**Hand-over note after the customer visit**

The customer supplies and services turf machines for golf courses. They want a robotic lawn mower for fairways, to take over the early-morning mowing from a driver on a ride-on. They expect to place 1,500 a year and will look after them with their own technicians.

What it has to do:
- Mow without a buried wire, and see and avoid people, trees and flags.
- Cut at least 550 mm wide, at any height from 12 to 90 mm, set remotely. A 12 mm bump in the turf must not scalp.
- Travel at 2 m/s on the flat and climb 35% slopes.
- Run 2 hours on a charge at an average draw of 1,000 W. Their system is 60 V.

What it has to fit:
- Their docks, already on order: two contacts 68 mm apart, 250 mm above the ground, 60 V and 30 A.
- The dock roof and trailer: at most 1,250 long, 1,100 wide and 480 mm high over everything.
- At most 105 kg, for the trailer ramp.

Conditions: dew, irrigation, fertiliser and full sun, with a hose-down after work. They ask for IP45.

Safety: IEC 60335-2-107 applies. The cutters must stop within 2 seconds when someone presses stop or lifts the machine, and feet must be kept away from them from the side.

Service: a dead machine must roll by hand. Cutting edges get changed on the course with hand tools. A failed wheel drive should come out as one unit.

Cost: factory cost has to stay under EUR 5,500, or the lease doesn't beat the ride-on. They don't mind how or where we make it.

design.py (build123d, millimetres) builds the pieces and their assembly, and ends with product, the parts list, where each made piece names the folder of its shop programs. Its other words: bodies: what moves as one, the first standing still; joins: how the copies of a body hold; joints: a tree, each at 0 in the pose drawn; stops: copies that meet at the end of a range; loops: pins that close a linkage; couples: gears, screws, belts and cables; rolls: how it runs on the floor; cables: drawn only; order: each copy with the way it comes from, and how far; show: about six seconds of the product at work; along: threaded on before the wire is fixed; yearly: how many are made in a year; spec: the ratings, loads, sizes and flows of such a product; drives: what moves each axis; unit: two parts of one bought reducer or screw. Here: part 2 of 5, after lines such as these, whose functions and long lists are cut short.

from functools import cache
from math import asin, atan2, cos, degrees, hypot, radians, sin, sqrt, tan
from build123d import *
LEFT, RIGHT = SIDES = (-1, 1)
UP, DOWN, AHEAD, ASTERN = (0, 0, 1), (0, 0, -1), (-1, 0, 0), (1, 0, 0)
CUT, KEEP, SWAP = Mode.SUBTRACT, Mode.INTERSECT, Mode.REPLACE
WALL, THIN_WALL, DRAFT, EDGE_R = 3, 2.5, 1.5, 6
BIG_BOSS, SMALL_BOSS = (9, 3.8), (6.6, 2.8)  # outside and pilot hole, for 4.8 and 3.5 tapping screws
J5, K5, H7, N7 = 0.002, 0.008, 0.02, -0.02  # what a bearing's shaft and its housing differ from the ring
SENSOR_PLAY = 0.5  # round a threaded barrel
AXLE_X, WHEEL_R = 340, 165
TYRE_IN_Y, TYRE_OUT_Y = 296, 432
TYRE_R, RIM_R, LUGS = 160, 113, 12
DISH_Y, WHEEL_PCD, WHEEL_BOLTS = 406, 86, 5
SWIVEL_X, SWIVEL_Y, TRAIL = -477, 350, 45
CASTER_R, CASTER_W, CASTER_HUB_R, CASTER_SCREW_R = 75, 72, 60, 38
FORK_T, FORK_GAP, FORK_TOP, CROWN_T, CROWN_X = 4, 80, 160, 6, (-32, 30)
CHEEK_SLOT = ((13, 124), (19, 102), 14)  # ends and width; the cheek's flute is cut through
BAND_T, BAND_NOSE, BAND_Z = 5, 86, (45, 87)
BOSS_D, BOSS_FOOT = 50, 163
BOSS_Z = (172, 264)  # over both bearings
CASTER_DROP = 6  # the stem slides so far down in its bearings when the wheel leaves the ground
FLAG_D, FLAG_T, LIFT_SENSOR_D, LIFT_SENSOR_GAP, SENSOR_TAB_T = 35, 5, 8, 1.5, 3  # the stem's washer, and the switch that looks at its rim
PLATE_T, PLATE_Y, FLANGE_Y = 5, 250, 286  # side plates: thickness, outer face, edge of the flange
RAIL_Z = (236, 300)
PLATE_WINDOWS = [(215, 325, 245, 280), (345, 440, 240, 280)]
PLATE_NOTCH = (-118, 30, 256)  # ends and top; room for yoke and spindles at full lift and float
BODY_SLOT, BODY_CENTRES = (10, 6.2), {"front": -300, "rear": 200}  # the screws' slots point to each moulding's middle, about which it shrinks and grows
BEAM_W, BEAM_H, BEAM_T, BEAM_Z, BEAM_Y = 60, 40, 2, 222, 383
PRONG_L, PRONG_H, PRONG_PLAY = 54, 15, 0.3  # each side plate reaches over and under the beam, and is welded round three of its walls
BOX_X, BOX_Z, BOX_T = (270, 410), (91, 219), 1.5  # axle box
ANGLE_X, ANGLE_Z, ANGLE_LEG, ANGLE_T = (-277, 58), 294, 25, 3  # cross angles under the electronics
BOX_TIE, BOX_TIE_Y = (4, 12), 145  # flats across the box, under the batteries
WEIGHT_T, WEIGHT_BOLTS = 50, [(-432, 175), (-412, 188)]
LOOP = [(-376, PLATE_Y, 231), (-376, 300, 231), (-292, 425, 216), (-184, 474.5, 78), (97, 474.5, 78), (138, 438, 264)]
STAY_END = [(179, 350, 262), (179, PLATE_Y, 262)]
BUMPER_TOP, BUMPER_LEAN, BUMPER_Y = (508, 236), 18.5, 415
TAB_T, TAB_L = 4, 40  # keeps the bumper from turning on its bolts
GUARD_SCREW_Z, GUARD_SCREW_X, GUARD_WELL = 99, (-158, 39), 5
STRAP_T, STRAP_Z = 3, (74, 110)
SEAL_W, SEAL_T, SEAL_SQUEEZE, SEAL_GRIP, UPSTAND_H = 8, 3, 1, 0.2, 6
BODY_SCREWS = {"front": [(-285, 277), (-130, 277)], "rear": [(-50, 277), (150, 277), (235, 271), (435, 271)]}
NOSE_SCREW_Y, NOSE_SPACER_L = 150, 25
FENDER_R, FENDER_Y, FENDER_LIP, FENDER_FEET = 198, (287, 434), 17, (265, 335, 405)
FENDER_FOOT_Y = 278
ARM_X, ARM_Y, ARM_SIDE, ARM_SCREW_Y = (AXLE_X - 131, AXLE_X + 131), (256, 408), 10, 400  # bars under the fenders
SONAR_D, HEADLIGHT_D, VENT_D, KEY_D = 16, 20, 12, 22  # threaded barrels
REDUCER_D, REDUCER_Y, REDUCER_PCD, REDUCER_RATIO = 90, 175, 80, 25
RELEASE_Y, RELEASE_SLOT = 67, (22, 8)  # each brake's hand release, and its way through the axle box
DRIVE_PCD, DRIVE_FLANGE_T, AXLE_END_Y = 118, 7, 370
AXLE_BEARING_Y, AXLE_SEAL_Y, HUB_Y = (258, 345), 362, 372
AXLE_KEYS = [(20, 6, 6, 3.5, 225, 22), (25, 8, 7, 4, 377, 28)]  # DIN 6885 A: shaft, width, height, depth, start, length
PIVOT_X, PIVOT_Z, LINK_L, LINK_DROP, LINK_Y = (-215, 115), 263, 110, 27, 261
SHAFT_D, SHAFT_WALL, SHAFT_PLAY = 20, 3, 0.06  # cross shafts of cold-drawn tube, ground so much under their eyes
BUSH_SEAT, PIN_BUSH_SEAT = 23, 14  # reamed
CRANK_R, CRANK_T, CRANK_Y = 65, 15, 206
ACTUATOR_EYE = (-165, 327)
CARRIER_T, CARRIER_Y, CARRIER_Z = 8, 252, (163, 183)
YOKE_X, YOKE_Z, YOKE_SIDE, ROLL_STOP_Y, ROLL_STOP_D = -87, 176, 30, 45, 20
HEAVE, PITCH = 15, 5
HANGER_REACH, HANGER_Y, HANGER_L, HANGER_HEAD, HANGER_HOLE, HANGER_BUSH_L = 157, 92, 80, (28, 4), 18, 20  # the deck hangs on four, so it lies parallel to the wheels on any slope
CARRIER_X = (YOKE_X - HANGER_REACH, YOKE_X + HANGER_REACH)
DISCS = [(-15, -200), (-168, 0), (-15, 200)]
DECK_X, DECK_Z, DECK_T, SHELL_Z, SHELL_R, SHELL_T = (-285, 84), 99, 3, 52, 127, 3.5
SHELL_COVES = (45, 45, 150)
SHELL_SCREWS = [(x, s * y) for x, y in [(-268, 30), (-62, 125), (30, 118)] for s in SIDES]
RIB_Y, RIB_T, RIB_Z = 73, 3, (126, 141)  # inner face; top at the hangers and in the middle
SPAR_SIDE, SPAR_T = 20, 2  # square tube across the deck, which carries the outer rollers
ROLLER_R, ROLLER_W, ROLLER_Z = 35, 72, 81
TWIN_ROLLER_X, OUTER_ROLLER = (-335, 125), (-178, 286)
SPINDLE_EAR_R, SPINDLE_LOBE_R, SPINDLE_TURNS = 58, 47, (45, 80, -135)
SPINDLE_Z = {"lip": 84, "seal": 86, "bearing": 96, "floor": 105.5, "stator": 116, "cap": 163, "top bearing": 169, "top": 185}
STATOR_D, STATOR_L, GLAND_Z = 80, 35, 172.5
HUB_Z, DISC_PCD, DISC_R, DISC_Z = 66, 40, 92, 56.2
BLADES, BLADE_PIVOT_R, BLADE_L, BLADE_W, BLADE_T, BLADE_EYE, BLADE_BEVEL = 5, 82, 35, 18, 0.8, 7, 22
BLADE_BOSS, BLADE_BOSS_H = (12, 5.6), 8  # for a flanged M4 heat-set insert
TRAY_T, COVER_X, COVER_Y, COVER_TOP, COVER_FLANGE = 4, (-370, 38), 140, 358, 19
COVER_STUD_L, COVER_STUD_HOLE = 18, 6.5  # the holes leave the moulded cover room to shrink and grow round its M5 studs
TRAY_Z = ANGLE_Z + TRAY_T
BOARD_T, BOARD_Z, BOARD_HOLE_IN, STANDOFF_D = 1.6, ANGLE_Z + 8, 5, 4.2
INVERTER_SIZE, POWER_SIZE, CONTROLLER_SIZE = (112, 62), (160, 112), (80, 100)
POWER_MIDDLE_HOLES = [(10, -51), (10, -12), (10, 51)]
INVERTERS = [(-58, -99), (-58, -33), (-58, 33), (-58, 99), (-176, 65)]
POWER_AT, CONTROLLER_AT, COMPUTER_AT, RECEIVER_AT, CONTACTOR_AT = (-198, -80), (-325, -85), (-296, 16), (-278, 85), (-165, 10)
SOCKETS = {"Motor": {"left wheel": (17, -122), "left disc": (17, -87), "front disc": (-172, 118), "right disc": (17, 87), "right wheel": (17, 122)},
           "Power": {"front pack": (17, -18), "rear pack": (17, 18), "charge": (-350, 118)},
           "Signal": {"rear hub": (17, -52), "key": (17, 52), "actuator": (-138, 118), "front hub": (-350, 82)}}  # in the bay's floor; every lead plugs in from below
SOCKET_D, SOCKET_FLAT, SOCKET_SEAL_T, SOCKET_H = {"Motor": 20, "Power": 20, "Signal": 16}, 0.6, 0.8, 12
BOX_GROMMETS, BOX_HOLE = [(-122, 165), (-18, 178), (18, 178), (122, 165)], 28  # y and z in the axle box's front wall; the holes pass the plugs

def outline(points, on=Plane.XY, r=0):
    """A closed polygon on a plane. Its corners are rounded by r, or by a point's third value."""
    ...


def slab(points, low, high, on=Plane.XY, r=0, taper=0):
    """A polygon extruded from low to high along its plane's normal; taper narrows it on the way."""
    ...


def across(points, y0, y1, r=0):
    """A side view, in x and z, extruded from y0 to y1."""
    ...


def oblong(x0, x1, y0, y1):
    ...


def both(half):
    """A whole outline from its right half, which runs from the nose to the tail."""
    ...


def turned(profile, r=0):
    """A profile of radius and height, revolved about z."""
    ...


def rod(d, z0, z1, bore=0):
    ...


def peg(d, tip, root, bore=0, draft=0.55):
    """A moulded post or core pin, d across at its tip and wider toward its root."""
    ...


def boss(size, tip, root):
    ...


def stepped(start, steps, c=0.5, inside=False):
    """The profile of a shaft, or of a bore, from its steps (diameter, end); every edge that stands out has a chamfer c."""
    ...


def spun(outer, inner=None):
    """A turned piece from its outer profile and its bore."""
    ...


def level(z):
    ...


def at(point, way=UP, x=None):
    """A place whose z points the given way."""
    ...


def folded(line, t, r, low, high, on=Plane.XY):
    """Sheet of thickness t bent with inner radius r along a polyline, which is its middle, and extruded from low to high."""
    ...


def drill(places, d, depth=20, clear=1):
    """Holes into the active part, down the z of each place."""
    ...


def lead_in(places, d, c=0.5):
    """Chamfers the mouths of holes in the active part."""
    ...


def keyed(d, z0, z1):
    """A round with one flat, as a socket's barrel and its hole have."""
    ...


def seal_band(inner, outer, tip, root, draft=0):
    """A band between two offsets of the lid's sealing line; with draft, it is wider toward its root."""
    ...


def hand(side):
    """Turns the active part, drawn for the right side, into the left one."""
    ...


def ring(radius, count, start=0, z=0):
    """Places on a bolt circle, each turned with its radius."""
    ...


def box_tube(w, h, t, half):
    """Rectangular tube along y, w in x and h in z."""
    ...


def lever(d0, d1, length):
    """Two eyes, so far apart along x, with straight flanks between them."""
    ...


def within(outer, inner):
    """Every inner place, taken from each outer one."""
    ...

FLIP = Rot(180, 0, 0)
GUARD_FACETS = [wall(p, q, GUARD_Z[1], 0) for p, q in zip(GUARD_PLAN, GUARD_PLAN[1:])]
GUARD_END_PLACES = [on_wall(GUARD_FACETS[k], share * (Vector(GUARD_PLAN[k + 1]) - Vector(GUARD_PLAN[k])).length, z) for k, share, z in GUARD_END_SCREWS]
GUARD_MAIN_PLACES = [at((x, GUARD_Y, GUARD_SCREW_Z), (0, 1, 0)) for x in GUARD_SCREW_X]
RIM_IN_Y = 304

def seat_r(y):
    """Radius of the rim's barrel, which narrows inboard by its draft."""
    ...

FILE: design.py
def make_tyre():
    """Airless tyre: tread, outer sidewall and inner ring, joined by webs that are open on the inboard side."""
    y0, y1, lip = TYRE_IN_Y, TYRE_OUT_Y, TYRE_OUT_Y - 6
    middle = (y0 + y1) / 2
    with BuildPart() as part:
        add(turned([(seat_r(RIM_IN_Y), RIM_IN_Y), (seat_r(lip), lip), (120, lip), (121, y1 - 1, 2), (138, y1 + 0.5, 60), (TYRE_R - 1.5, y1 - 2, 9),
                    (TYRE_R, middle), (TYRE_R - 1.5, y0, 3), (153, y0), (152, RIM_IN_Y)]))
        pocket = slab([(116, -12.8), (150, -17.2), (150, 17.2), (116, 12.8)], RIM_IN_Y - 1, y1 - 9, r=3.5, taper=0.6)
        with Locations(*ring(0, 2 * LUGS)):
            add(pocket, mode=CUT)
        for start, end in ((90, y1 - 4), (90 + 180 / LUGS, y0 + 3)):
            with Locations(*ring(0, LUGS, start)):
                add(slab([(TYRE_R - 5, -9), (WHEEL_R, -4.5), (WHEEL_R, 4.5), (TYRE_R - 5, 9)], middle, end, taper=0.6))
    return part.part


def make_wheel_rim():
    y1, t = TYRE_OUT_Y, 4
    with BuildPart() as part:
        add(turned([(25, DISH_Y), (93, DISH_Y, 12), (108.3, y1 - 8.7, 0.8), (seat_r(RIM_IN_Y) - 2, RIM_IN_Y), (seat_r(RIM_IN_Y), RIM_IN_Y),
                    (seat_r(y1 - 6), y1 - 6), (119, y1 - 6), (118.92, y1 - 2, 1.5),
                    (111, y1 - 2, 4), (91.5, DISH_Y + t, 8), (25, DISH_Y + t)]))
        with Locations(*ring(0, 2 * WHEEL_BOLTS, 90)):
            add(slab(oblong(60, 110.6, -1.45, 1.45), y1 - 6, DISH_Y - 45,
                     taper=0.55) & turned([(60, DISH_Y + 2), (92, DISH_Y + 2), (109.5, y1 - 6), (111, y1 - 7), (111, DISH_Y - 45), (105, DISH_Y - 45)]))
        drill(ring(WHEEL_PCD / 2, WHEEL_BOLTS, 90, DISH_Y + t), 12.3, t + 1)
    return part.part


def make_hub_cap():
    y0, y1, t = DISH_Y + 4, TYRE_OUT_Y, THIN_WALL

    def dome(inset):
        return turned([(0, y0 - inset), (62 - inset, y0 - inset), (61 - inset, y0 + 9 - inset * 0.6, 6 - inset), (34 - inset * 0.25, y1 - inset, 14 - inset), (0, y1 - inset)])

    wells = ring(WHEEL_PCD / 2, WHEEL_BOLTS, 90)
    with BuildPart() as room:
        add(dome(t))
        with Locations(*wells):
            add(peg(21.5, y0, y1), mode=CUT)
    with BuildPart() as part:
        add(dome(0))
        with Locations(*wells):  # a lobe rises round each bolt
            add(turned([(0, y0 + 6), (13.5, y0 + 6), (11, y1 - 5, 1.5), (0, y1 - 5)]))
        add(room.part, mode=CUT)
        with Locations(*wells):
            add(peg(17, y0 + 3, y1 + 1), mode=CUT)
        drill(ring(WHEEL_PCD / 2, WHEEL_BOLTS, 90, y0 + 3), 12.3, 4)
    return part.part


# ======================================================================== Caster; fork and band are drawn about the swivel, the wheel about its axle

CASTER_AXLE = [at((TRAIL, s * (FORK_GAP / 2 + FORK_T + BAND_T), CASTER_R), (0, s, 0)) for s in SIDES]


def make_fork_crown():
    with BuildPart() as part:
        add(slab(oblong(*CROWN_X, -FORK_GAP / 2, FORK_GAP / 2), FORK_TOP - CROWN_T, FORK_TOP))
        drill([Pos(0, 0, FORK_TOP)], 16.2, CROWN_T)
    return part.part


def make_fork_cheek():
    x0, x1 = CROWN_X
    with BuildPart() as part:
        add(across([(x0, FORK_TOP, 2), (x0, 140, 20), (8, 58, 8), (TRAIL + 16, 58, 14), (TRAIL + 16, 84, 20), (x1, 135, 20), (x1, FORK_TOP, 2)], 0, FORK_T))
        with BuildSketch(Plane.XZ):
            SlotArc(Edge.make_line(*CHEEK_SLOT[:2]), CHEEK_SLOT[2])
        extrude(amount=-FORK_T, mode=CUT)
        drill([at((TRAIL, FORK_T, CASTER_R), (0, 1, 0))], 6.6, FORK_T)
    return part.part


def make_caster_band():
    """Foot guard round the front of the wheel."""
    inner = FORK_GAP / 2 + FORK_T
    outer, (low, high) = inner + BAND_T, BAND_Z
    with BuildPart() as part:
        with BuildSketch(level(low)):
            with Locations((outer - BAND_NOSE + 100, 0)):
                SlotCenterToCenter(200, 2 * outer)
                SlotCenterToCenter(200, 2 * inner, mode=CUT)
        extrude(amount=high - low)
        add(across([(-100, low), (TRAIL + 18, low, 10), (TRAIL + 18, high, 10), (-100, high)], -60, 60), mode=KEEP)
        drill(CASTER_AXLE, 6.6, 12)
    return part.part


CASTER_BEARING_Z, CASTER_SEAT_R = CASTER_W / 2 - 12, 13.96
CASTER_SEAT = [(CASTER_SEAT_R + 0.5, CASTER_BEARING_Z), (CASTER_SEAT_R, CASTER_BEARING_Z + 0.5), (CASTER_SEAT_R, CASTER_BEARING_Z + 8),
               (9, CASTER_BEARING_Z + 8)]


def make_caster_half(stock=0):
    """Two of these, one turned over, clamp the tread and shut in the bearings. Each has three screw wells and three bosses. With stock, the moulding."""
    r, w = CASTER_HUB_R, CASTER_W / 2
    seat = [(CASTER_SEAT_R - stock, CASTER_BEARING_Z), (CASTER_SEAT_R - stock - 0.1, w - 4), (9, w - 4)] if stock else CASTER_SEAT
    wells, bosses = ring(CASTER_SCREW_R, 3, 60), ring(CASTER_SCREW_R, 3)
    with BuildPart() as part:
        add(turned([(9, w), (r + 3.1, w - 2, 2), (r + 3.2, w - 6), (r, w - 6), (r - 0.4, 0), (r - 2.8, 0), (r - 3.2, w - 5, 2), (17.2, w - 3.2),
                    (17, CASTER_BEARING_Z), *seat]))
        with Locations(*wells):
            add(peg(14.6, 0, w - 3))
            add(peg(10, 3, w + 1), mode=CUT)
        with Locations(*bosses):
            add(boss(BIG_BOSS, 0, w - 3))
        drill([Pos(0, 0, 3) * well for well in wells], 5.5, 4)
    return part.part


def make_caster_tread():
    r, w, bore = CASTER_HUB_R, CASTER_W / 2 - 6, CASTER_HUB_R - 1.3  # stretched on
    with BuildPart() as part:
        with BuildSketch(Plane.XZ):
            with BuildLine():
                Polyline((r + 7, w), (bore, w), (bore - 0.4, 0), (bore, -w), (r + 7, -w))
                ThreePointArc((r + 7, w), (CASTER_R - 2, w / 2), (CASTER_R, 0))
                ThreePointArc((r + 7, -w), (CASTER_R - 2, -w / 2), (CASTER_R, 0))
            make_face()
        revolve(axis=Axis.Z)
    return part.part


# ======================================================================== Frame

DRIVES = [at((AXLE_X, 0, WHEEL_R), (0, s, 0), (-s, 0, 0)) for s in SIDES]
DRIVE_SCREWS, REDUCER_SCREWS = ring(DRIVE_PCD / 2, 6, 30), ring(REDUCER_PCD / 2, 4, 45)
TUBE_BOLTS = [LOOP[0][::2], STAY_END[1][::2], BUMPER_TOP]
TRAY_SCREWS = [(x - 14, s * (COVER_Y + COVER_FLANGE + 7)) for x in ANGLE_X for s in SIDES]
FRONT_HUB = Pos(SWIVEL_X, 0, BEAM_Z + BEAM_H / 2) * Rot(0, 0, 90)
REAR_HUB = at((ANGLE_X[1], 0, ANGLE_Z - 14), ASTERN, (0, 1, 0))
HUB_SCREWS = [Pos(s * 72, 0) for s in SIDES]


def on_plate(points, y=PLATE_Y):
    """Places on the outer face of an upright plate, from points of the side view."""
    return [at((x, y, z), (0, 1 if y > 0 else -1, 0)) for x, z in points]


FENDER_TAPS, TAB_BOLT = [Pos(x, FENDER_FOOT_Y, RAIL_Z[1]) for x in FENDER_FEET], (BUMPER_TOP[0] - TAB_L, BUMPER_TOP[1])
SIDE_PLATE_TAPS = [DRIVES[1] * p * Pos(0, 0, PLATE_Y) for p in DRIVE_SCREWS] + FENDER_TAPS
SIDE_PLATE_BUSHES = on_plate([(x, PIVOT_Z) for x in PIVOT_X])


def make_side_plate(side):
    (low, top), (x0, x1, notch_top) = RAIL_Z, PLATE_NOTCH
    web, nose = PLATE_Y - PLATE_T / 2, SWIVEL_X + BEAM_W / 2
    tip, mouth, prong = nose - PRONG_L, BEAM_H / 2 + PRONG_PLAY, BEAM_H / 2 + PRONG_H
    shape = [(nose, 160), (nose, BEAM_Z - prong, 10), (tip, BEAM_Z - prong, 6), (tip, BEAM_Z + prong, 6), (-418, BEAM_Z + prong, 20), (-330, 284, 20),
             (-308, 284), (-308, 310), (484, 310), (484, 284), (494, 256, 12), (524, 254, 8), (524, 218, 8), (442, 213, 20), (418, 190, 20),
             (418, 84, 12), (262, 84, 12), (262, 170, 30), (212, low, 30), (x1 + 18, low, 10), (x1, notch_top, 10), (x0, notch_top, 10), (x0 - 18, low, 10),
             (-326, low, 20), (-360, 204, 20), (-414, 160, 10)]
    with BuildPart() as part:
        add(folded([(web, 70), (web, top - PLATE_T / 2), (FLANGE_Y, top - PLATE_T / 2)], PLATE_T, 6, -550, 550, Plane.YZ))
        add(across(shape, 240, 300), mode=KEEP)
        add(across(oblong(tip - PRONG_H, nose, BEAM_Z - mouth, BEAM_Z + mouth), 240, 255, 3), mode=CUT)
        add([across(oblong(*window), 240, 255, 10) for window in PLATE_WINDOWS], mode=CUT)
        drill(on_plate([(AXLE_X, WHEEL_R)]), REDUCER_D + 0.4, 6)
        drill(on_plate(TUBE_BOLTS), 11, 6)
        drill(on_plate(WEIGHT_BOLTS), 9, 6)
        drill(SIDE_PLATE_BUSHES, BUSH_SEAT, 6)
        with BuildSketch(level(top)):
            for group, points in BODY_SCREWS.items():
                for x, y in points:
                    with Locations((x, y)):
                        SlotOverall(*BODY_SLOT, rotation=degrees(atan2(y, x - BODY_CENTRES[group])))
        extrude(amount=-PLATE_T, mode=CUT)
        drill(on_plate([TAB_BOLT]), 6.6, 6)
        drill(SIDE_PLATE_TAPS, 5, 6)
        hand(side)
    return part.part


ARM_HOLE = Pos(0, ARM_SCREW_Y, ARM_SIDE / 2)


def make_fender_arm():
    with BuildPart() as part:
        add(across(oblong(-ARM_SIDE / 2, ARM_SIDE / 2, -ARM_SIDE / 2, ARM_SIDE / 2), *ARM_Y))
        drill([ARM_HOLE], 5.5, ARM_SIDE)
    return part.part


BEAM_HOLES = [([Pos(0, s * SWIVEL_Y, BEAM_H / 2) for s in SIDES], BOSS_D, BEAM_H + 1), ([Pos(0, s * NOSE_SCREW_Y, BEAM_H / 2) for s in SIDES], 6.5, 5),
              ([Pos(0, s * NOSE_SCREW_Y, -BEAM_H / 2) * FLIP for s in SIDES], 14, 5), (within([Pos(0, 0, BEAM_H / 2) * Rot(0, 0, 90)], HUB_SCREWS), 2.8, 5)]


def make_front_beam():
    with BuildPart() as part:
        add(box_tube(BEAM_W, BEAM_H, BEAM_T, BEAM_Y))
        for hole in BEAM_HOLES:
            drill(*hole)
    return part.part


LIFT_SENSOR_Z = BOSS_Z[1] + CASTER_DROP + FLAG_T - 1.5
SENSOR_TAB = at((BEAM_W / 2 + SENSOR_TAB_T, 0, LIFT_SENSOR_Z), ASTERN)


def make_sensor_tab():
    """Stands on the beam behind each swivel, and holds its lift sensor."""
    x = BEAM_W / 2
    with BuildPart() as part:
        add(slab(oblong(-10, 10, BEAM_Z, LIFT_SENSOR_Z + 10), x, x + SENSOR_TAB_T, Plane.YZ, 4))
        drill([SENSOR_TAB], LIFT_SENSOR_D + 0.3, SENSOR_TAB_T)
    return part.part


def board_holes(size):
    corners = [(x * (size[0] / 2 - BOARD_HOLE_IN), y * (size[1] / 2 - BOARD_HOLE_IN)) for x in SIDES for y in SIDES]
    return corners + (POWER_MIDDLE_HOLES if size == POWER_SIZE else [])


BOARDS = [*[(p, INVERTER_SIZE) for p in INVERTERS], (POWER_AT, POWER_SIZE), (CONTROLLER_AT, CONTROLLER_SIZE)]
STANDOFFS = [Pos(*p) * Pos(*hole) for p, size in BOARDS for hole in board_holes(size)]
COVER_STUDS = [(x, s * (COVER_Y + 13)) for x in (-350, -258, -166, -74, 18) for s in SIDES] + [(x, s * 95) for x in (COVER_X[0] - 13, COVER_X[1] + 13) for s in SIDES]
MODULES = {"computer": (COMPUTER_AT, (88, 72, 32)), "receiver": (RECEIVER_AT, (60, 50, 16)), "contactor": (CONTACTOR_AT, (44, 44, 40))}
MODULE_STUDS = [Pos(p[0] + s * (size[0] / 2 + 5), p[1]) for p, size in MODULES.values() for s in SIDES]
STUD_RELIEFS = [Pos(p.X - x, p.Y) for p in [*map(Vector, COVER_STUDS), *[place.position for place in MODULE_STUDS + STANDOFFS]]
                for x in ANGLE_X if x - ANGLE_LEG < p.X < x]  # for the clinched heads
ANGLE_HOLES = {7.5: STUD_RELIEFS, 5.5: [Pos(x - ANGLE_X[1], y) for x, y in TRAY_SCREWS[2:]],
               4.5: within([Pos(-ANGLE_X[1], 0, -ANGLE_Z) * REAR_HUB], HUB_SCREWS)}
ANGLE_HALF = PLATE_Y - PLATE_T


def make_cross_angle():
    leg, t, half = ANGLE_LEG, ANGLE_T, ANGLE_HALF
    with BuildPart() as part:
        add(across([(0, 0), (-leg, 0), (-leg, -t), (-t, -t), (-t, -leg), (0, -leg)], -half, half))
        for d, places in ANGLE_HOLES.items():
            drill(places, d, t + 1)
    return part.part


BOX_HOLES = [at((BOX_X[0], y, z), AHEAD) for y, z in BOX_GROMMETS]


def make_axle_box():
    """Ties the side plates together, shields the drives and carries the batteries."""
    t, half = BOX_T / 2, PLATE_Y - PLATE_T
    x0, x1, z0, z1 = BOX_X[0] + t, BOX_X[1] - t, BOX_Z[0] + t, BOX_Z[1] - t
    with BuildPart() as part:
        add(folded([(x0 - 25, z1), (x0, z1), (x0, z0), (x1, z0), (x1, z1), (x1 + 25, z1)], BOX_T, 2, -half, half, Plane.XZ))
        drill(BOX_HOLES, BOX_HOLE, 3)
        with BuildSketch(Plane.YZ.offset(BOX_X[1])):
            with Locations(*[(s * RELEASE_Y, WHEEL_R) for s in SIDES]):
                SlotOverall(*RELEASE_SLOT)
        extrude(amount=-BOX_T, mode=CUT)
        drill([Pos(AXLE_X, s * 200, z0) for s in SIDES], 6, 2, 2)  # drains
    return part.part


BOX_TIE_HALF = (BOX_X[1] - BOX_X[0]) / 2 - BOX_T


def make_box_tie():
    with BuildPart() as part:
        Box(2 * BOX_TIE_HALF, *BOX_TIE)
    return part.part


ACTUATOR_PIN = at((ACTUATOR_EYE[0], CRANK_Y, ACTUATOR_EYE[1]), (0, -1, 0))


def make_actuator_lug():
    (x, z), y0, y1 = ACTUATOR_EYE, PLATE_Y - PLATE_T * 1.5, CRANK_Y + PLATE_T / 2
    with BuildPart() as part:
        add(folded([(y0, 244), (y0, 280), (y1, 280), (y1, 350)], PLATE_T, 6, x - 30, x + 30, Plane.YZ))
        add(across([(x - 31, 240), (x + 31, 240), (x + 31, 296), (x + 13, 303, 6), (x + 13, z + 13, 12), (x - 13, z + 13, 12), (x - 13, 303, 6), (x - 31, 296)],
                   200, 250), mode=KEEP)
        drill([ACTUATOR_PIN], 8.3, 6)
    return part.part


def make_counterweight():
    with BuildPart() as part:
        add(across([(-445, 200), (-398, 200), (-398, 172), (-426, 124), (-445, 132)], -WEIGHT_T / 2, WEIGHT_T / 2, 6))
        drill(on_plate(WEIGHT_BOLTS, WEIGHT_T / 2), 8, WEIGHT_T + 1)
    return part.part


def make_guard_strap(side):
    """Welded to the loop's lower run; the guard is bolted to it."""
    depths = [WALL, WALL, GUARD_WELL + WALL, WALL]
    faces = [facet.offset(-depth - STRAP_T / 2) for facet, depth in zip(GUARD_FACETS, depths)]
    ends = [place * Pos(way * 13, 0, -WALL - STRAP_T / 2) for place, way in ((GUARD_END_PLACES[0], -1), (GUARD_END_PLACES[2], 1))]
    line = [ends[0].position, *[a.intersect(b).intersect(level(0)) for a, b in zip(faces, faces[1:])], ends[1].position]
    with BuildPart() as part:
        add(folded([(p.X, p.Y) for p in line], STRAP_T, 4, *STRAP_Z))
        for d, places in STRAP_HOLES.items():
            drill(places, d, STRAP_T + 1)
        hand(side)
    return part.part


STRAP_HOLES = {6.6: within(GUARD_MAIN_PLACES, [Pos(0, 0, -GUARD_WELL - WALL)]), 5.5: within(GUARD_END_PLACES, [Pos(0, 0, -WALL)])}


# ======================================================================== Wheel drive; z is the axle, measured from the centre plane

AXLE_SEAT_R, AXLE_SHOULDER_R = (52 + N7) / 2, 23.2  # the abutment that a 6205 asks for
AXLE_GRIP_R, AXLE_GRIP_Y = 29.25, 335  # turned with the outer seat; the inner seat is bored from it
AXLE_GRIP = [(AXLE_GRIP_R, AXLE_GRIP_Y), (AXLE_GRIP_R, AXLE_END_Y - 0.5), (AXLE_GRIP_R - 0.5, AXLE_END_Y)]
AXLE_SEATS = (stepped(PLATE_Y, [(60, PLATE_Y + 5), (2 * AXLE_SEAT_R, AXLE_BEARING_Y[0] + 15)], inside=True)[:-2] + [(AXLE_SEAT_R, AXLE_BEARING_Y[0] + 15)],
              [(AXLE_SEAT_R, AXLE_BEARING_Y[1]), (AXLE_SEAT_R, AXLE_END_Y - 1), (26.5, AXLE_END_Y)])
AXLE_SCREW_HOLES = {d: within(places, [Pos(0, 0, PLATE_Y + DRIVE_FLANGE_T)]) for d, places in ((5.5, DRIVE_SCREWS), (6.6, REDUCER_SCREWS))}


def make_axle_housing(stock=0):
    """Seats for two 6205 bearings, the seal and the reducer's pilot. With stock, the die casting."""
    y0, y1, neck = PLATE_Y, PLATE_Y + DRIVE_FLANGE_T, (AXLE_BEARING_Y[0] + 15, AXLE_BEARING_Y[1])
    cored = [(AXLE_SHOULDER_R, neck[0] - stock), (AXLE_SHOULDER_R - 0.8, sum(neck) / 2), (AXLE_SHOULDER_R, neck[1] + stock)]
    seats = ([(29.5, y0 - stock), (29.2, y0 + 4.5), (25.7, y0 + 4.5), (25.1, neck[0] - stock)],
             [(24.9, neck[1] + stock), (25.7, AXLE_END_Y)]) if stock else AXLE_SEATS
    with BuildPart() as part:
        add(turned([(68 + stock / 25, y0 - stock), (67.7, y1, 1.5), (34.3, y1), (31, y1 + 9, 10), (29.6, AXLE_END_Y, 1), *seats[1][::-1], *cored[::-1],
                    *seats[0][::-1]]))
        with Locations(*ring(0, 4)):
            add(slab([(29, y1 - 1), (62, y1 - 1), (62, y1 + 2), (29, y1 + 70)], -2.6, 2.6,
                     Plane.XZ) & slab([(-2.5, y1 - 1), (2.5, y1 - 1), (1.2, y1 + 71), (-1.2, y1 + 71)], 0, 70, Plane.YZ) & peg(98, y1 + 71, y1 - 1, draft=1.5))
        if not stock:
            add(turned([*AXLE_GRIP, (35, AXLE_END_Y), (35, AXLE_GRIP_Y)]), mode=CUT)
            for d, places in AXLE_SCREW_HOLES.items():
                drill(places, d, DRIVE_FLANGE_T + 1)
    return part.part


SHAFT_END_Y, CIRCLIP_GROOVE = DISH_Y + 3.5, (23.9, AXLE_BEARING_Y[0] - 1.3, AXLE_BEARING_Y[0])  # DIN 471
WHEEL_SHAFT_STEPS = 222, [(19.98, PLATE_Y + 3.5), (25 + K5, AXLE_BEARING_Y[1] + 15), (32, HUB_Y), (24.97, SHAFT_END_Y)]
WHEEL_SHAFT = stepped(*WHEEL_SHAFT_STEPS)
AXLE_SPACER = (30, AXLE_BEARING_Y[0] + 15, AXLE_BEARING_Y[1], 26)  # between the inner rings, so that no press force crosses the balls
SHAFT_RELIEF = (24.5, AXLE_SPACER[1] + 1, AXLE_SPACER[2] - 1)
INNER_SEAT = (25 + J5, PLATE_Y + 3.5, SHAFT_RELIEF[1])  # lighter than the outer seat, whose bearing passes over it
SHAFT_END_TAP = (8, 6.8, 21, 26)  # thread, drill, and the depth of each


def tapped(d, core, thread, depth):
    """A blind tapped hole from z = 0 down, with its drill's point."""
    return turned([(0, 1), (d / 2, 1), (d / 2, -thread), (core / 2, -thread), (core / 2, -depth), (0, -depth - 0.3 * core)])


def key(width, length, low, high):
    """A round-ended key along z, from z = 0, standing on x."""
    with BuildPart() as part:
        with BuildSketch(Plane.YZ.offset(low)):
            with Locations((0, length / 2)):
                SlotOverall(length, width, rotation=90)
        extrude(amount=high - low)
    return part.part


def make_wheel_shaft():
    with BuildPart() as part:
        add(spun(WHEEL_SHAFT))
        for d, start, end in (INNER_SEAT, CIRCLIP_GROOVE, SHAFT_RELIEF):
            add(rod(26, start, end, d), mode=CUT)
        for d, width, _, depth, start, length in AXLE_KEYS:
            add(Pos(0, 0, start) * key(width, length, d / 2 - depth, d), mode=CUT)
        add(Pos(0, 0, SHAFT_END_Y) * tapped(*SHAFT_END_TAP), mode=CUT)
    return part.part


def make_axle_spacer():
    with BuildPart() as part:
        add(rod(*AXLE_SPACER))
    return part.part


HUB_FLANGE_T = 14
WHEEL_HUB = stepped(HUB_Y, [(44, DISH_Y - HUB_FLANGE_T), (108, DISH_Y), (49.8, DISH_Y + 4)]), stepped(HUB_Y, [(25, DISH_Y + 4)], inside=True)
HUB_KEYWAY = (8, 15.8)  # DIN 6885: width, and top from the axis
WHEEL_STUDS = ring(WHEEL_PCD / 2, WHEEL_BOLTS, 90, DISH_Y)


def make_wheel_hub():
    with BuildPart() as part:
        add(spun(*WHEEL_HUB))
        add(slab(oblong(0, HUB_KEYWAY[1], -HUB_KEYWAY[0] / 2, HUB_KEYWAY[0] / 2), HUB_Y, DISH_Y + 4), mode=CUT)
        drill(WHEEL_STUDS, 8, HUB_FLANGE_T)
    return part.part


# ======================================================================== Caster's turned pieces

CASTER_BOSS = stepped(BOSS_FOOT, [(BOSS_D - 0.2, BOSS_Z[1])]), stepped(BOSS_FOOT,
    [(44, BOSS_Z[0]), (42 + N7, BOSS_Z[0] + 12), (38, BOSS_Z[1] - 12), (42 + N7, BOSS_Z[1])], inside=True)
STEM_THREAD = (12, BOSS_Z[1] + CASTER_DROP, BOSS_Z[1] + CASTER_DROP + 22)
STEM_RELIEF = (9.5, STEM_THREAD[1], STEM_THREAD[1] + 3)
CASTER_STEM = stepped(FORK_TOP - CROWN_T, [(16, FORK_TOP), (26, BOSS_Z[0]), (19.96, STEM_THREAD[1]), (STEM_THREAD[0], STEM_THREAD[2])], 1)
CASTER_SPACER = (25, BOSS_Z[0] + 12, BOSS_Z[1] - 12, 21)
CASTER_PIN = stepped(-FORK_GAP / 2, [(12 + K5, -CASTER_BEARING_Z), (16, CASTER_BEARING_Z), (12 + K5, FORK_GAP / 2)])
CASTER_PIN_TAP = (6, 5, 13, 17)


def make_caster_boss():
    with BuildPart() as part:
        add(spun(*CASTER_BOSS))
    return part.part


def make_caster_stem():
    with BuildPart() as part:
        add(spun(CASTER_STEM))
        add(rod(13, *STEM_RELIEF[1:], STEM_RELIEF[0]), mode=CUT)
    return part.part


def make_caster_spacer():
    with BuildPart() as part:
        add(rod(*CASTER_SPACER))
    return part.part


def make_caster_axle():
    with BuildPart() as part:
        add(spun(CASTER_PIN))
        with Locations(Pos(0, 0, FORK_GAP / 2), FLIP * Pos(0, 0, FORK_GAP / 2)):
            add(tapped(*CASTER_PIN_TAP), mode=CUT)
    return part.part


# ======================================================================== Lift

LINK_WAY = Vector(-cos(radians(LINK_DROP)), 0, -sin(radians(LINK_DROP)))
LINK_EYES = [Vector(x, 0, PIVOT_Z) + LINK_WAY * LINK_L for x in PIVOT_X]
LINK_W, LINK_PIN, LINK_SEAT = 22, at((0, -18, 9), (0, -1, 0)), Pos(LINK_L, 0, 11.2)
LINK_EYE = Pos(0, 0, PLATE_Y + 2 - LINK_Y) * FLIP
LINKS = [at((x, s * LINK_Y, PIVOT_Z), (0, s, 0), LINK_WAY) for x in PIVOT_X for s in SIDES]
SHAFT_HALF = LINK_Y + LINK_W - 0.5
CRANK_PIN = at((0, -18, CRANK_T / 2), (0, -1, 0))
CRANKS = [at((x, y, PIVOT_Z), (0, 1, 0), UP) for x, y in [(PIVOT_X[0], -CRANK_Y - CRANK_T), (PIVOT_X[1], -CRANK_Y - CRANK_T), (PIVOT_X[1], CRANK_Y)]]
SHAFT_PINS = [Pos(-PIVOT_X[1], 0, -PIVOT_Z) * place for place in within(LINKS[2:], [LINK_PIN]) + within(CRANKS[1:], [CRANK_PIN])]


def make_lift_link(stock=0):
    """x runs from the cross shaft to the carrier, z outward. With stock, the die casting, whose large eye is shut."""
    part_z = 3
    with BuildPart() as part:
        extrude(Pos(0, 0, part_z) * lever(35, 33, LINK_L), amount=16, taper=2)
        add(slab(oblong(22, LINK_L - 21, -12, 12), 17.8, 20, r=3, taper=-20), mode=CUT)
        for x, d, foot, low in ((0, 37, 29, LINK_EYE.position.Z), (LINK_L, 35, 24, -0.5)):
            with Locations((x, 0)):
                add(turned([(0, low), (foot / 2 - 0.4, low), (foot / 2, part_z), (d / 2, part_z), (d / 2 - 0.7, LINK_W, 2), (0, LINK_W)]))
        with BuildSketch(level(part_z)) as pocket:
            add(lever(28, 26, LINK_L))
            Circle(15.5, mode=CUT)
            with Locations((LINK_L, 0)):
                Circle(14, mode=CUT)
            fillet(pocket.vertices(), 1.5)
        extrude(amount=11.5, taper=3, mode=CUT)
        with Locations((LINK_L, 0)):
            add(peg(19, 11.2, LINK_W + 1, draft=3), mode=CUT)
        if stock:
            add(peg(18.2, LINK_W - 3, -10, draft=1.1), mode=CUT)
            add(Pos(LINK_L, 0) * peg(12.2, 12, -1, draft=2.5), mode=CUT)
        else:
            drill([LINK_EYE], SHAFT_D, 32)
            lead_in([LINK_EYE], SHAFT_D)
            drill([LINK_SEAT], PIN_BUSH_SEAT, 13)
            drill([LINK_PIN], 6, 40, 2)
    return part.part


CROSS_SHAFT = stepped(-SHAFT_HALF, [(SHAFT_D - SHAFT_PLAY, SHAFT_HALF)], 0.4)
SHAFT_BUSH_L = PLATE_Y - CRANK_Y - CRANK_T - 0.5  # reaches in to the crank, and sets it over its pin hole


def make_cross_shaft():
    bore = SHAFT_D / 2 - SHAFT_WALL
    with BuildPart() as part:
        revolve(outline([*CROSS_SHAFT, (bore, SHAFT_HALF), (bore, -SHAFT_HALF)]), Axis.Y)
        drill(SHAFT_PINS, 6, 40)
    return part.part


def make_crank():
    with BuildPart() as part:
        extrude(lever(38, 26, CRANK_R), amount=CRANK_T)
        drill([FLIP], SHAFT_D)
        lead_in([FLIP], SHAFT_D)
        drill([Pos(CRANK_R, 0, CRANK_T)], 8)
        drill([CRANK_PIN], 6, 40, 2)
    return part.part


TIE_L = PIVOT_X[1] - PIVOT_X[0]


def make_tie_rod():
    """Carries the links past their dead point."""
    with BuildPart() as part:
        extrude(lever(26, 26, TIE_L), amount=PLATE_T)
        drill([Pos(x, 0, PLATE_T) for x in (0, TIE_L)], PIN_BUSH_SEAT)
    return part.part


CARRIER_TAPS = on_plate([(eye.X, eye.Z) for eye in LINK_EYES], CARRIER_T)
CARRIER_HOLES = on_plate([(103, 168), (103, 151)], CARRIER_T)


def make_carrier_bar():
    """The slot guides the yoke's pitch pin and ends its heave; the hangers take the deck's weight before the pin reaches its foot."""
    (x0, z), x1, x = (LINK_EYES[0].X, LINK_EYES[0].Z), LINK_EYES[1].X, YOKE_X
    waist, low, high, tail = CARRIER_Z[0], CARRIER_Z[0] - 4, CARRIER_Z[1] + 9, 140
    shape = [(x0 - 16, z - 25, 20), (x0 - 16, z + 16, 15), (-250, z + 16, 8), (-212, high, 10), (x - 40, high, 10), (x - 24, 206, 8), (x + 24, 206, 8),
             (x + 40, high, 10), (x1 - 34, high, 10), (x1 - 16, z + 16, 10),
             (x1 + 16, z + 16, 10), (x1 + 34, high, 10), (140, high, 12), (148, tail, 12), (95, tail, 10), (80, low, 10), (48, low, 10), (38, waist, 10),
             (-212, waist, 10), (-222, low, 10), (x0 + 20, low, 20)]
    slot = [(*p, 6) for p in oblong(x - 6.35, x + 6.35, YOKE_Z - 8, YOKE_Z + HEAVE + 6)]
    with BuildPart() as part:
        add(across(shape, 0, CARRIER_T))
        add(across(slot, 0, CARRIER_T), mode=CUT)
        drill(CARRIER_TAPS, 8)
        drill(CARRIER_HOLES, 7)
    return part.part


CARRIER_TUBE = (30, CARRIER_Z[1] - CARRIER_Z[0], 1.5)
HANGER_HOLES = [Pos(0, s * HANGER_Y, CARRIER_TUBE[1] / 2) for s in SIDES]


def make_carrier_tube():
    with BuildPart() as part:
        add(box_tube(*CARRIER_TUBE, CARRIER_Y))
        drill(HANGER_HOLES, HANGER_HOLE, CARRIER_TUBE[1])
    return part.part


# ======================================================================== Float and deck

YOKE_T, YOKE_END_Y = 2, CARRIER_Y - 1 - CARRIER_T
YOKE_HOLES = [at((YOKE_SIDE / 2, y, 0), ASTERN) for y in (0, ROLL_STOP_Y)]
LUG_T, LUG_GAP, LUG_EYE = 4, YOKE_SIDE + 3, 12.03


def make_yoke_tube():
    with BuildPart() as part:
        add(box_tube(YOKE_SIDE, YOKE_SIDE, YOKE_T, YOKE_END_Y))
        drill(YOKE_HOLES[:1], PIN_BUSH_SEAT, YOKE_SIDE + 1)
        drill(YOKE_HOLES[1:], ROLL_STOP_D, YOKE_SIDE + 1)
    return part.part


YOKE_TAPS = on_plate([(0, YOKE_Z)], CARRIER_T)


def make_yoke_end():
    half = YOKE_SIDE / 2 + 2
    with BuildPart() as part:
        add(across(oblong(-half, half, YOKE_Z - half, YOKE_Z + half), 0, CARRIER_T, 6))
        drill(YOKE_TAPS, 8)
    return part.part


LUG_X = (YOKE_X - LUG_GAP / 2 - LUG_T, YOKE_X + LUG_GAP / 2)
LUG_HOLES = [at((LUG_T, y, YOKE_Z), ASTERN) for y in (0, ROLL_STOP_Y)]


def make_deck_lug():
    """Stands between the ribs."""
    with BuildPart() as part:
        add(slab([(-RIB_Y, DECK_Z), (RIB_Y, DECK_Z), (RIB_Y, RIB_Z[1]), (ROLL_STOP_Y + 15, YOKE_Z + 15, 12), (-15, YOKE_Z + 15, 12), (-RIB_Y, RIB_Z[1])], 0, LUG_T,
                 Plane.YZ))
        add(slab([(-56, DECK_Z + 14), (56, DECK_Z + 14), (ROLL_STOP_Y + 4, YOKE_Z - 22), (-30, YOKE_Z - 22)], 0, LUG_T, Plane.YZ, 6), mode=CUT)
        drill(LUG_HOLES, LUG_EYE)
    return part.part


SPINDLES = [Pos(*p) * Rot(0, 0, turn) for p, turn in zip(DISCS, SPINDLE_TURNS)]

SPINDLE_EARS, SPINDLE_LOBES = ring(SPINDLE_EAR_R, 4, 45), ring(SPINDLE_LOBE_R, 4)
HANGERS = [Pos(x, s * HANGER_Y) for x in CARRIER_X for s in SIDES]
DECK_BOLTS, SHELL_BOLTS = within(SPINDLES, ring(SPINDLE_EAR_R, 4, 45, DECK_Z)), [Pos(*p, DECK_Z) for p in SHELL_SCREWS]
NOSE_D, SPAR_X = 42, LUG_X[0] + LUG_T  # the spar's front face
ROLLER_GAP, ROLLER_EYE, ROLLER_REACH, ROLLER_EYE_R = ROLLER_W + 2, 12.2, SPAR_X - OUTER_ROLLER[0], 14
SPAR_HALF = OUTER_ROLLER[1] + ROLLER_GAP / 2 + FORK_T


def make_deck_plate():
    (front, rear), wing, edge = DECK_X, SPAR_X - FORK_T - 2, HANGER_Y + 16
    with BuildPart() as part:
        add(slab(both([(front, edge, 20), (wing, edge, 20), (wing, 272, 10), (14, 272, 20), (58, 226, 20), (58, 136, 20), (rear, edge + 2, 12)]), DECK_Z - DECK_T,
                 DECK_Z))
        add(slab(oblong(-48, rear - 24, 14 - RIB_Y, RIB_Y - 14), DECK_Z - DECK_T, DECK_Z, r=14), mode=CUT)
        drill([Pos(*p, DECK_Z) for p in DISCS], NOSE_D + 0.6)
        drill(within(HANGERS, [Pos(0, 0, DECK_Z)]), 9)
        drill(DECK_BOLTS, 6.6)
        drill(SHELL_BOLTS, 5.5)
    return part.part


RIB_HOLES = on_plate([(x, ROLLER_Z) for x in TWIN_ROLLER_X], RIB_T)


def make_deck_rib():
    """Two of these stiffen the plate from end to end, and carry the twin rollers between them."""
    (x0, x1), (front, rear), r = TWIN_ROLLER_X, DECK_X, ROLLER_EYE_R
    notch = oblong(SPAR_X - 0.2, SPAR_X + SPAR_SIDE + 0.2, DECK_Z - 1, DECK_Z + SPAR_SIDE + 0.2)
    with BuildPart() as part:
        add(across([(x0 - r, ROLLER_Z - r, 13), (x0 + r, ROLLER_Z - r, 10), (front - 2, DECK_Z), (rear + 2, DECK_Z), (x1 - r, ROLLER_Z - r, 10), (x1 + r, ROLLER_Z - r, 13),
                    (x1 + r, DECK_Z + 2, 13), (rear + 2, RIB_Z[0], 30), (-20, RIB_Z[1], 60), (-150, RIB_Z[1], 60), (front, RIB_Z[0] - 2, 30), (x0 - r, DECK_Z, 13)], 0, RIB_T))
        add(across(notch, 0, RIB_T), mode=CUT)
        drill(RIB_HOLES, ROLLER_EYE)
    return part.part


def make_deck_spar():
    with BuildPart() as part:
        add(box_tube(SPAR_SIDE, SPAR_SIDE, SPAR_T, SPAR_HALF))
    return part.part


def cove(p, q, r):
    """Centre and radius of the blend between the shell's lobes round two discs."""
    half = (Vector(q) - Vector(p)) / 2
    centre = Vector(p) + half - half.normalized().cross(Vector(UP)) * sqrt((SHELL_R + r) ** 2 - half.length ** 2)
    return (centre.X, centre.Y), r


def make_deck_shell():
    coves = [cove(p, q, r) for p, q, r in zip(DISCS, DISCS[1:] + DISCS[:1], SHELL_COVES)]

    def form(inset):
        with BuildPart() as solid:
            with BuildSketch(level(SHELL_Z - inset)):
                add(outline([p for disc, (centre, _) in zip(DISCS, coves) for p in (disc, centre)]))
                with Locations(*DISCS):
                    Circle(SHELL_R - inset)
                for centre, r in coves:
                    with Locations(centre):
                        Circle(r + inset, mode=CUT)
            extrude(amount=DECK_Z - DECK_T - SHELL_Z, taper=3)
            fillet(solid.faces().sort_by(Axis.Z)[-1].edges(), 12 - inset)
        return solid.part

    with BuildPart() as part:
        add(form(0))
        add(form(SHELL_T), mode=CUT)
        drill([Pos(*p, DECK_Z) for p in DISCS], 58, 8)
        drill(SHELL_BOLTS, 5.5, 8)
        drill(DECK_BOLTS, 14, 8)
    return part.part


ROLLER_PIN = at((ROLLER_REACH, -ROLLER_GAP / 2 - FORK_T, ROLLER_Z), (0, -1, 0))


def make_roller_fork():
    """Reaches from the spar over the shell, and leads the outer disc with its roller."""
    y, r, top = (ROLLER_GAP + FORK_T) / 2, ROLLER_EYE_R, DECK_Z + SPAR_SIDE
    with BuildPart() as part:
        add(folded([(100, -y), (FORK_T / 2, -y), (FORK_T / 2, y), (100, y)], FORK_T, FORK_T, ROLLER_Z - r, top))
        add(across([(-1, DECK_Z), (38, DECK_Z, 10), (ROLLER_REACH - r, ROLLER_Z - r, 10), (ROLLER_REACH + r, ROLLER_Z - r, 13), (ROLLER_REACH + r, ROLLER_Z + r, 13),
                    (52, top, 20), (-1, top)], -50, 50), mode=KEEP)
        drill([ROLLER_PIN], ROLLER_EYE, 90)
    return part.part


def make_deck_roller():
    r, w = ROLLER_R, ROLLER_W / 2
    with BuildPart() as part:
        add(turned([(6.15, 0), (6.55, w), (9.2, w), (9.6, 1.5), (r - 3.6, 1.5), (r - 3.2, w - 1), (r - 0.6, w - 1, 2), (r, 0)]))
        with Locations(*ring(0, 6)):
            add(slab(oblong(8, r - 2, -1.1, 1.1), 0, w - 4, taper=0.55))
        mirror(about=Plane.XY)
    return part.part


# ======================================================================== Cutting spindle

SZ = SPINDLE_Z
SPINDLE_SEAT_R, STATOR_SEAT_R = (32 + H7) / 2, (STATOR_D + 0.03) / 2  # the lower bearing and the stator are bonded in; the top bearing floats
SPINDLE_SEATS = [(9, SZ["lip"]), (9, SZ["seal"]), (13, SZ["seal"]), (13, SZ["bearing"] - 0.5), (13.5, SZ["bearing"]), (SPINDLE_SEAT_R, SZ["bearing"]),
                 (SPINDLE_SEAT_R, SZ["floor"] - 0.5), (16.5, SZ["floor"])]
STATOR_SEAT = [(37.5, SZ["stator"]), (STATOR_SEAT_R, SZ["stator"]), (STATOR_SEAT_R, SZ["cap"] - 2.1), (STATOR_D / 2 + 2.1, SZ["cap"])]  # the last chamfer holds the O-ring
LOBE_TAP = (4, 3.3, 10, 13)


def make_spindle_housing(stock=0):
    """With stock, the die casting, whose nose is shut."""
    top, skin, floor = SZ["cap"] + stock, SZ["seal"] + 0.5, DECK_Z + 3.5
    cored = [(11.9, skin), (12.5, SZ["bearing"] + 0.5), (15, SZ["bearing"] + 0.5), (15.6, SZ["floor"]), (19.5, SZ["floor"]), (19.8, floor, 1),
             (38.2, floor, 1.5), (38.6, SZ["stator"] + 0.5), (39, SZ["stator"] + 0.5), (39.7, top)]
    with BuildPart() as part:
        add(turned([(0, SZ["lip"]), (17, SZ["lip"]), (17.3, 92), (NOSE_D / 2 - 0.3, 93), (NOSE_D / 2, DECK_Z), (44.2, DECK_Z),
                    (44.2 - (top - DECK_Z) / 80, top), (0, top)]))
        with Locations(*SPINDLE_LOBES):
            add(slab([(-7, -4.8), (4.8, -4.8, 4.5), (4.8, 4.8, 4.5), (-7, 4.8)], DECK_Z, top, taper=0.7))
        with Locations(*ring(0, 4, 45)):
            add(slab([(40, -13), (SPINDLE_EAR_R + 8, -8, 6), (SPINDLE_EAR_R + 8, 8, 6), (40, 13)], DECK_Z, SZ["floor"], taper=2))
        add(spun(cored), mode=CUT)
        if not stock:
            add([spun(SPINDLE_SEATS), spun(STATOR_SEAT)], mode=CUT)
            drill(within(SPINDLE_EARS, [Pos(0, 0, SZ["floor"])]), 6.6, 7)
            with Locations(*within(SPINDLE_LOBES, [Pos(0, 0, SZ["cap"])])):
                add(tapped(*LOBE_TAP), mode=CUT)
    return part.part


CAP_EAR_T, CAP_PILOT_L, PRELOAD_GAP = 4, 7, 1.5  # a wave washer lies in the gap
CAP_SEAT_Z = SZ["top bearing"] + 9 + PRELOAD_GAP
CAP_PILOT = [(STATOR_D / 2 - 0.5, SZ["cap"] - CAP_PILOT_L), (STATOR_D / 2, SZ["cap"] - CAP_PILOT_L + 0.5), (STATOR_D / 2, SZ["cap"])]  # turned with the face and the seat
CAP_SEAT = [(16.5, SZ["top bearing"] - 1), (SPINDLE_SEAT_R, SZ["top bearing"] - 0.5), (SPINDLE_SEAT_R, CAP_SEAT_Z), (12, CAP_SEAT_Z)]
CAP_GLAND = Rot(0, 0, 45) * at((46, 0, GLAND_Z), (cos(radians(2)), 0, sin(radians(2))))


def make_spindle_cap(stock=0):
    """Its roof slopes, to pass under the cross shaft when the raised deck pitches. With stock, the die casting."""
    z, top, low = SZ["cap"], SZ["top"], CAP_PILOT[0][1]
    seat = [(15.6, CAP_SEAT[0][1]), (14.9, CAP_SEAT_Z - stock), (12, CAP_SEAT_Z - stock)] if stock else CAP_SEAT
    pilot = [(STATOR_D / 2 + stock - 0.2, low), (STATOR_D / 2 + stock, z)] if stock else CAP_PILOT
    with BuildPart() as part:
        add(turned([(0, z), (44, z), (43.9, z + CAP_EAR_T - 1), (42.8, z + CAP_EAR_T - 1), (42.2, top - 4, 3), (20, top, 10), (0, top)]))
        with Locations(*ring(0, 4)):
            add(slab([(40, -7), (SPINDLE_LOBE_R + 5, -5, 4), (SPINDLE_LOBE_R + 5, 5, 4), (40, 7)], z, z + CAP_EAR_T, taper=2))
        add(Rot(0, 0, 45) * slab(oblong(34, 46 + (GLAND_Z - z) * tan(radians(2)), -11.5, 11.5), z, top - 3.5, r=2, taper=2))
        if stock:
            extrude(part.faces().sort_by(Axis.Z)[0], amount=stock)
        add(turned([(36, low), *pilot, (36, z)]))
        add(turned([(38, low - 1), (37.2, top - 6, 1.5), (20.2, top - 3.5, 1.5), (19.5, CAP_SEAT[0][1]), *seat, (11.7, top - 3.5), (0, top - 3.5), (0, low - 1)]),
            mode=CUT)
        if not stock:
            drill(within(SPINDLE_LOBES, [Pos(0, 0, z + CAP_EAR_T)]), 4.5, CAP_EAR_T + 1)
            drill([CAP_GLAND], 12, 11)
    return part.part


HUB_TOP = SZ["lip"] - 1
SPINDLE_SHAFT_STEPS = HUB_Z - 2, [(11.98, HUB_TOP), (15 + K5, SZ["bearing"] + 9), (20, SZ["stator"]), (17.96, SZ["top bearing"]),
                                  (15 + K5, SZ["top bearing"] + 9)]
SPINDLE_SHAFT = stepped(*SPINDLE_SHAFT_STEPS)
BLADE_HUB = stepped(HUB_Z - 4, [(19.9, HUB_Z), (54, HUB_TOP + 7)]), stepped(HUB_Z - 4, [(12, HUB_TOP), (38, HUB_TOP + 7)], inside=True)  # the cup over the nose keeps grass from the seal
HUB_PIN = at((0, -27, HUB_TOP - 6), (0, -1, 0))
DISC_SCREWS, DISC_TAP = within(ring(DISC_PCD / 2, 3, 0, HUB_Z), [FLIP]), (5, 4.2, 9.5, 12.5)
BLADE_PIVOTS = ring(BLADE_PIVOT_R, BLADES)
BLADE_OUTLINE, BLADE_HOLE = [(*p, 1) for p in oblong(-BLADE_EYE, BLADE_L - BLADE_EYE, -BLADE_W / 2, BLADE_W / 2)], 6.3


def make_spindle_shaft():
    with BuildPart() as part:
        add(spun(SPINDLE_SHAFT))
        drill([HUB_PIN], 4, 54)
    return part.part


def make_blade_hub():
    with BuildPart() as part:
        add(spun(*BLADE_HUB))
        drill([HUB_PIN], 4, 55)
        with Locations(*DISC_SCREWS):
            add(tapped(*DISC_TAP), mode=CUT)
    return part.part


def make_cutting_disc():
    with BuildPart() as part:
        add(turned([(10, HUB_Z), (10, HUB_Z - 4), (33, HUB_Z - 4, 8), (66, DISC_Z, 12), (DISC_R, DISC_Z), (DISC_R - 0.3, HUB_Z), (DISC_R - 2.6, HUB_Z),
                    (DISC_R - 2.9, DISC_Z + 3.5, 1), (66.5, DISC_Z + 3.5, 8), (33.5, HUB_Z, 12)]))
        with Locations(*BLADE_PIVOTS):
            add(peg(BLADE_BOSS[0], DISC_Z + BLADE_BOSS_H, DISC_Z + 1))
        drill(within(BLADE_PIVOTS, [Pos(0, 0, DISC_Z + BLADE_BOSS_H)]), BLADE_BOSS[1], BLADE_BOSS_H + 1)
        drill(DISC_SCREWS, 5.5, 1, 5)
    return part.part


def make_blade():
    """Swings on its eye; both long edges cut."""
    run = BLADE_T / tan(radians(BLADE_BEVEL))
    with BuildPart() as part:
        add(slab(BLADE_OUTLINE, 0, BLADE_T))
        drill([Pos(0, 0, BLADE_T)], BLADE_HOLE)
        add(slab([(-BLADE_W / 2, 0), (BLADE_W / 2, 0), (BLADE_W / 2 - run, BLADE_T), (run - BLADE_W / 2, BLADE_T)], -BLADE_L, BLADE_L, Plane.YZ), mode=KEEP)
    return part.part


# ======================================================================== Electronics bay and small fittings

def cover_plan(grow):
    return oblong(COVER_X[0] - grow, COVER_X[1] + grow, -COVER_Y - grow, COVER_Y + grow)


TRAY_SEATS = {d: within(places, [Pos(0, 0, TRAY_Z)]) for d, places in ((5, [Pos(*p) for p in COVER_STUDS]), (3, MODULE_STUDS), (STANDOFF_D, STANDOFFS))}  # for clinched fasteners
TRAY_SOCKETS = {kind: [Pos(*p, TRAY_Z) for p in sockets.values()] for kind, sockets in SOCKETS.items()}
GASKET_T, GASKET_W, GASKET_GAP = 3, 7, 2
COVER_HOLES = [(-300, 85), (-230, 110)]  # antenna socket, breather


def make_electronics_plate():
    """Floor and heat sink of the bay."""
    with BuildPart() as part:
        with BuildSketch(level(ANGLE_Z)):
            add(outline(cover_plan(COVER_FLANGE), r=14))
            with Locations(*TRAY_SCREWS):
                RectangleRounded(20, 20, 4)
        extrude(amount=TRAY_T)
        drill([Pos(*p, TRAY_Z) for p in TRAY_SCREWS], 5.5)
        for kind, places in TRAY_SOCKETS.items():
            with Locations(*places):
                add(keyed(SOCKET_D[kind] + 0.3, -TRAY_T, 0), mode=CUT)
        for d, places in TRAY_SEATS.items():
            drill(places, d)
    return part.part


def make_bay_gasket():
    with BuildPart() as part:
        add(slab(cover_plan(GASKET_W), 0, GASKET_T, r=10 + GASKET_W))
        add(slab(cover_plan(0), 0, GASKET_T, r=10), mode=CUT)
    return part.part


def make_lid_gasket():
    with BuildPart() as part:
        add(seal_band(-SEAL_W / 2, SEAL_W / 2, 0, SEAL_T))
    return part.part


def make_electronics_cover():
    z = TRAY_Z + GASKET_GAP

    def form(grow):
        with BuildPart() as solid:
            add(slab(cover_plan(grow), z, COVER_TOP - WALL + grow, r=10 + grow, taper=DRAFT))
            fillet(solid.faces().sort_by(Axis.Z)[-1].edges(), 3 + grow)
        return solid.part

    with BuildPart() as part:
        add(form(WALL))
        add(slab(cover_plan(COVER_FLANGE), z, z + WALL, r=14, taper=DRAFT))
        with Locations(*COVER_STUDS):  # these set the gasket's squeeze
            add(peg(10, TRAY_Z, z + 1))
        add(form(0), mode=CUT)
        drill([Pos(*p, z + WALL) for p in COVER_STUDS], COVER_STUD_HOLE, 6)
        drill([Pos(*p, COVER_TOP) for p in COVER_HOLES], VENT_D + SENSOR_PLAY, 4)
    return part.part


def bare_board(size, pegs=(), peg_d=0):
    with BuildPart() as part:
        with BuildSketch():
            RectangleRounded(*size, 3)
            with Locations(*board_holes(size)):
                Circle(1.6, mode=CUT)
            for peg in pegs:
                with Locations(peg):
                    Circle(peg_d / 2, mode=CUT)
        extrude(amount=BOARD_T)
    return part.part
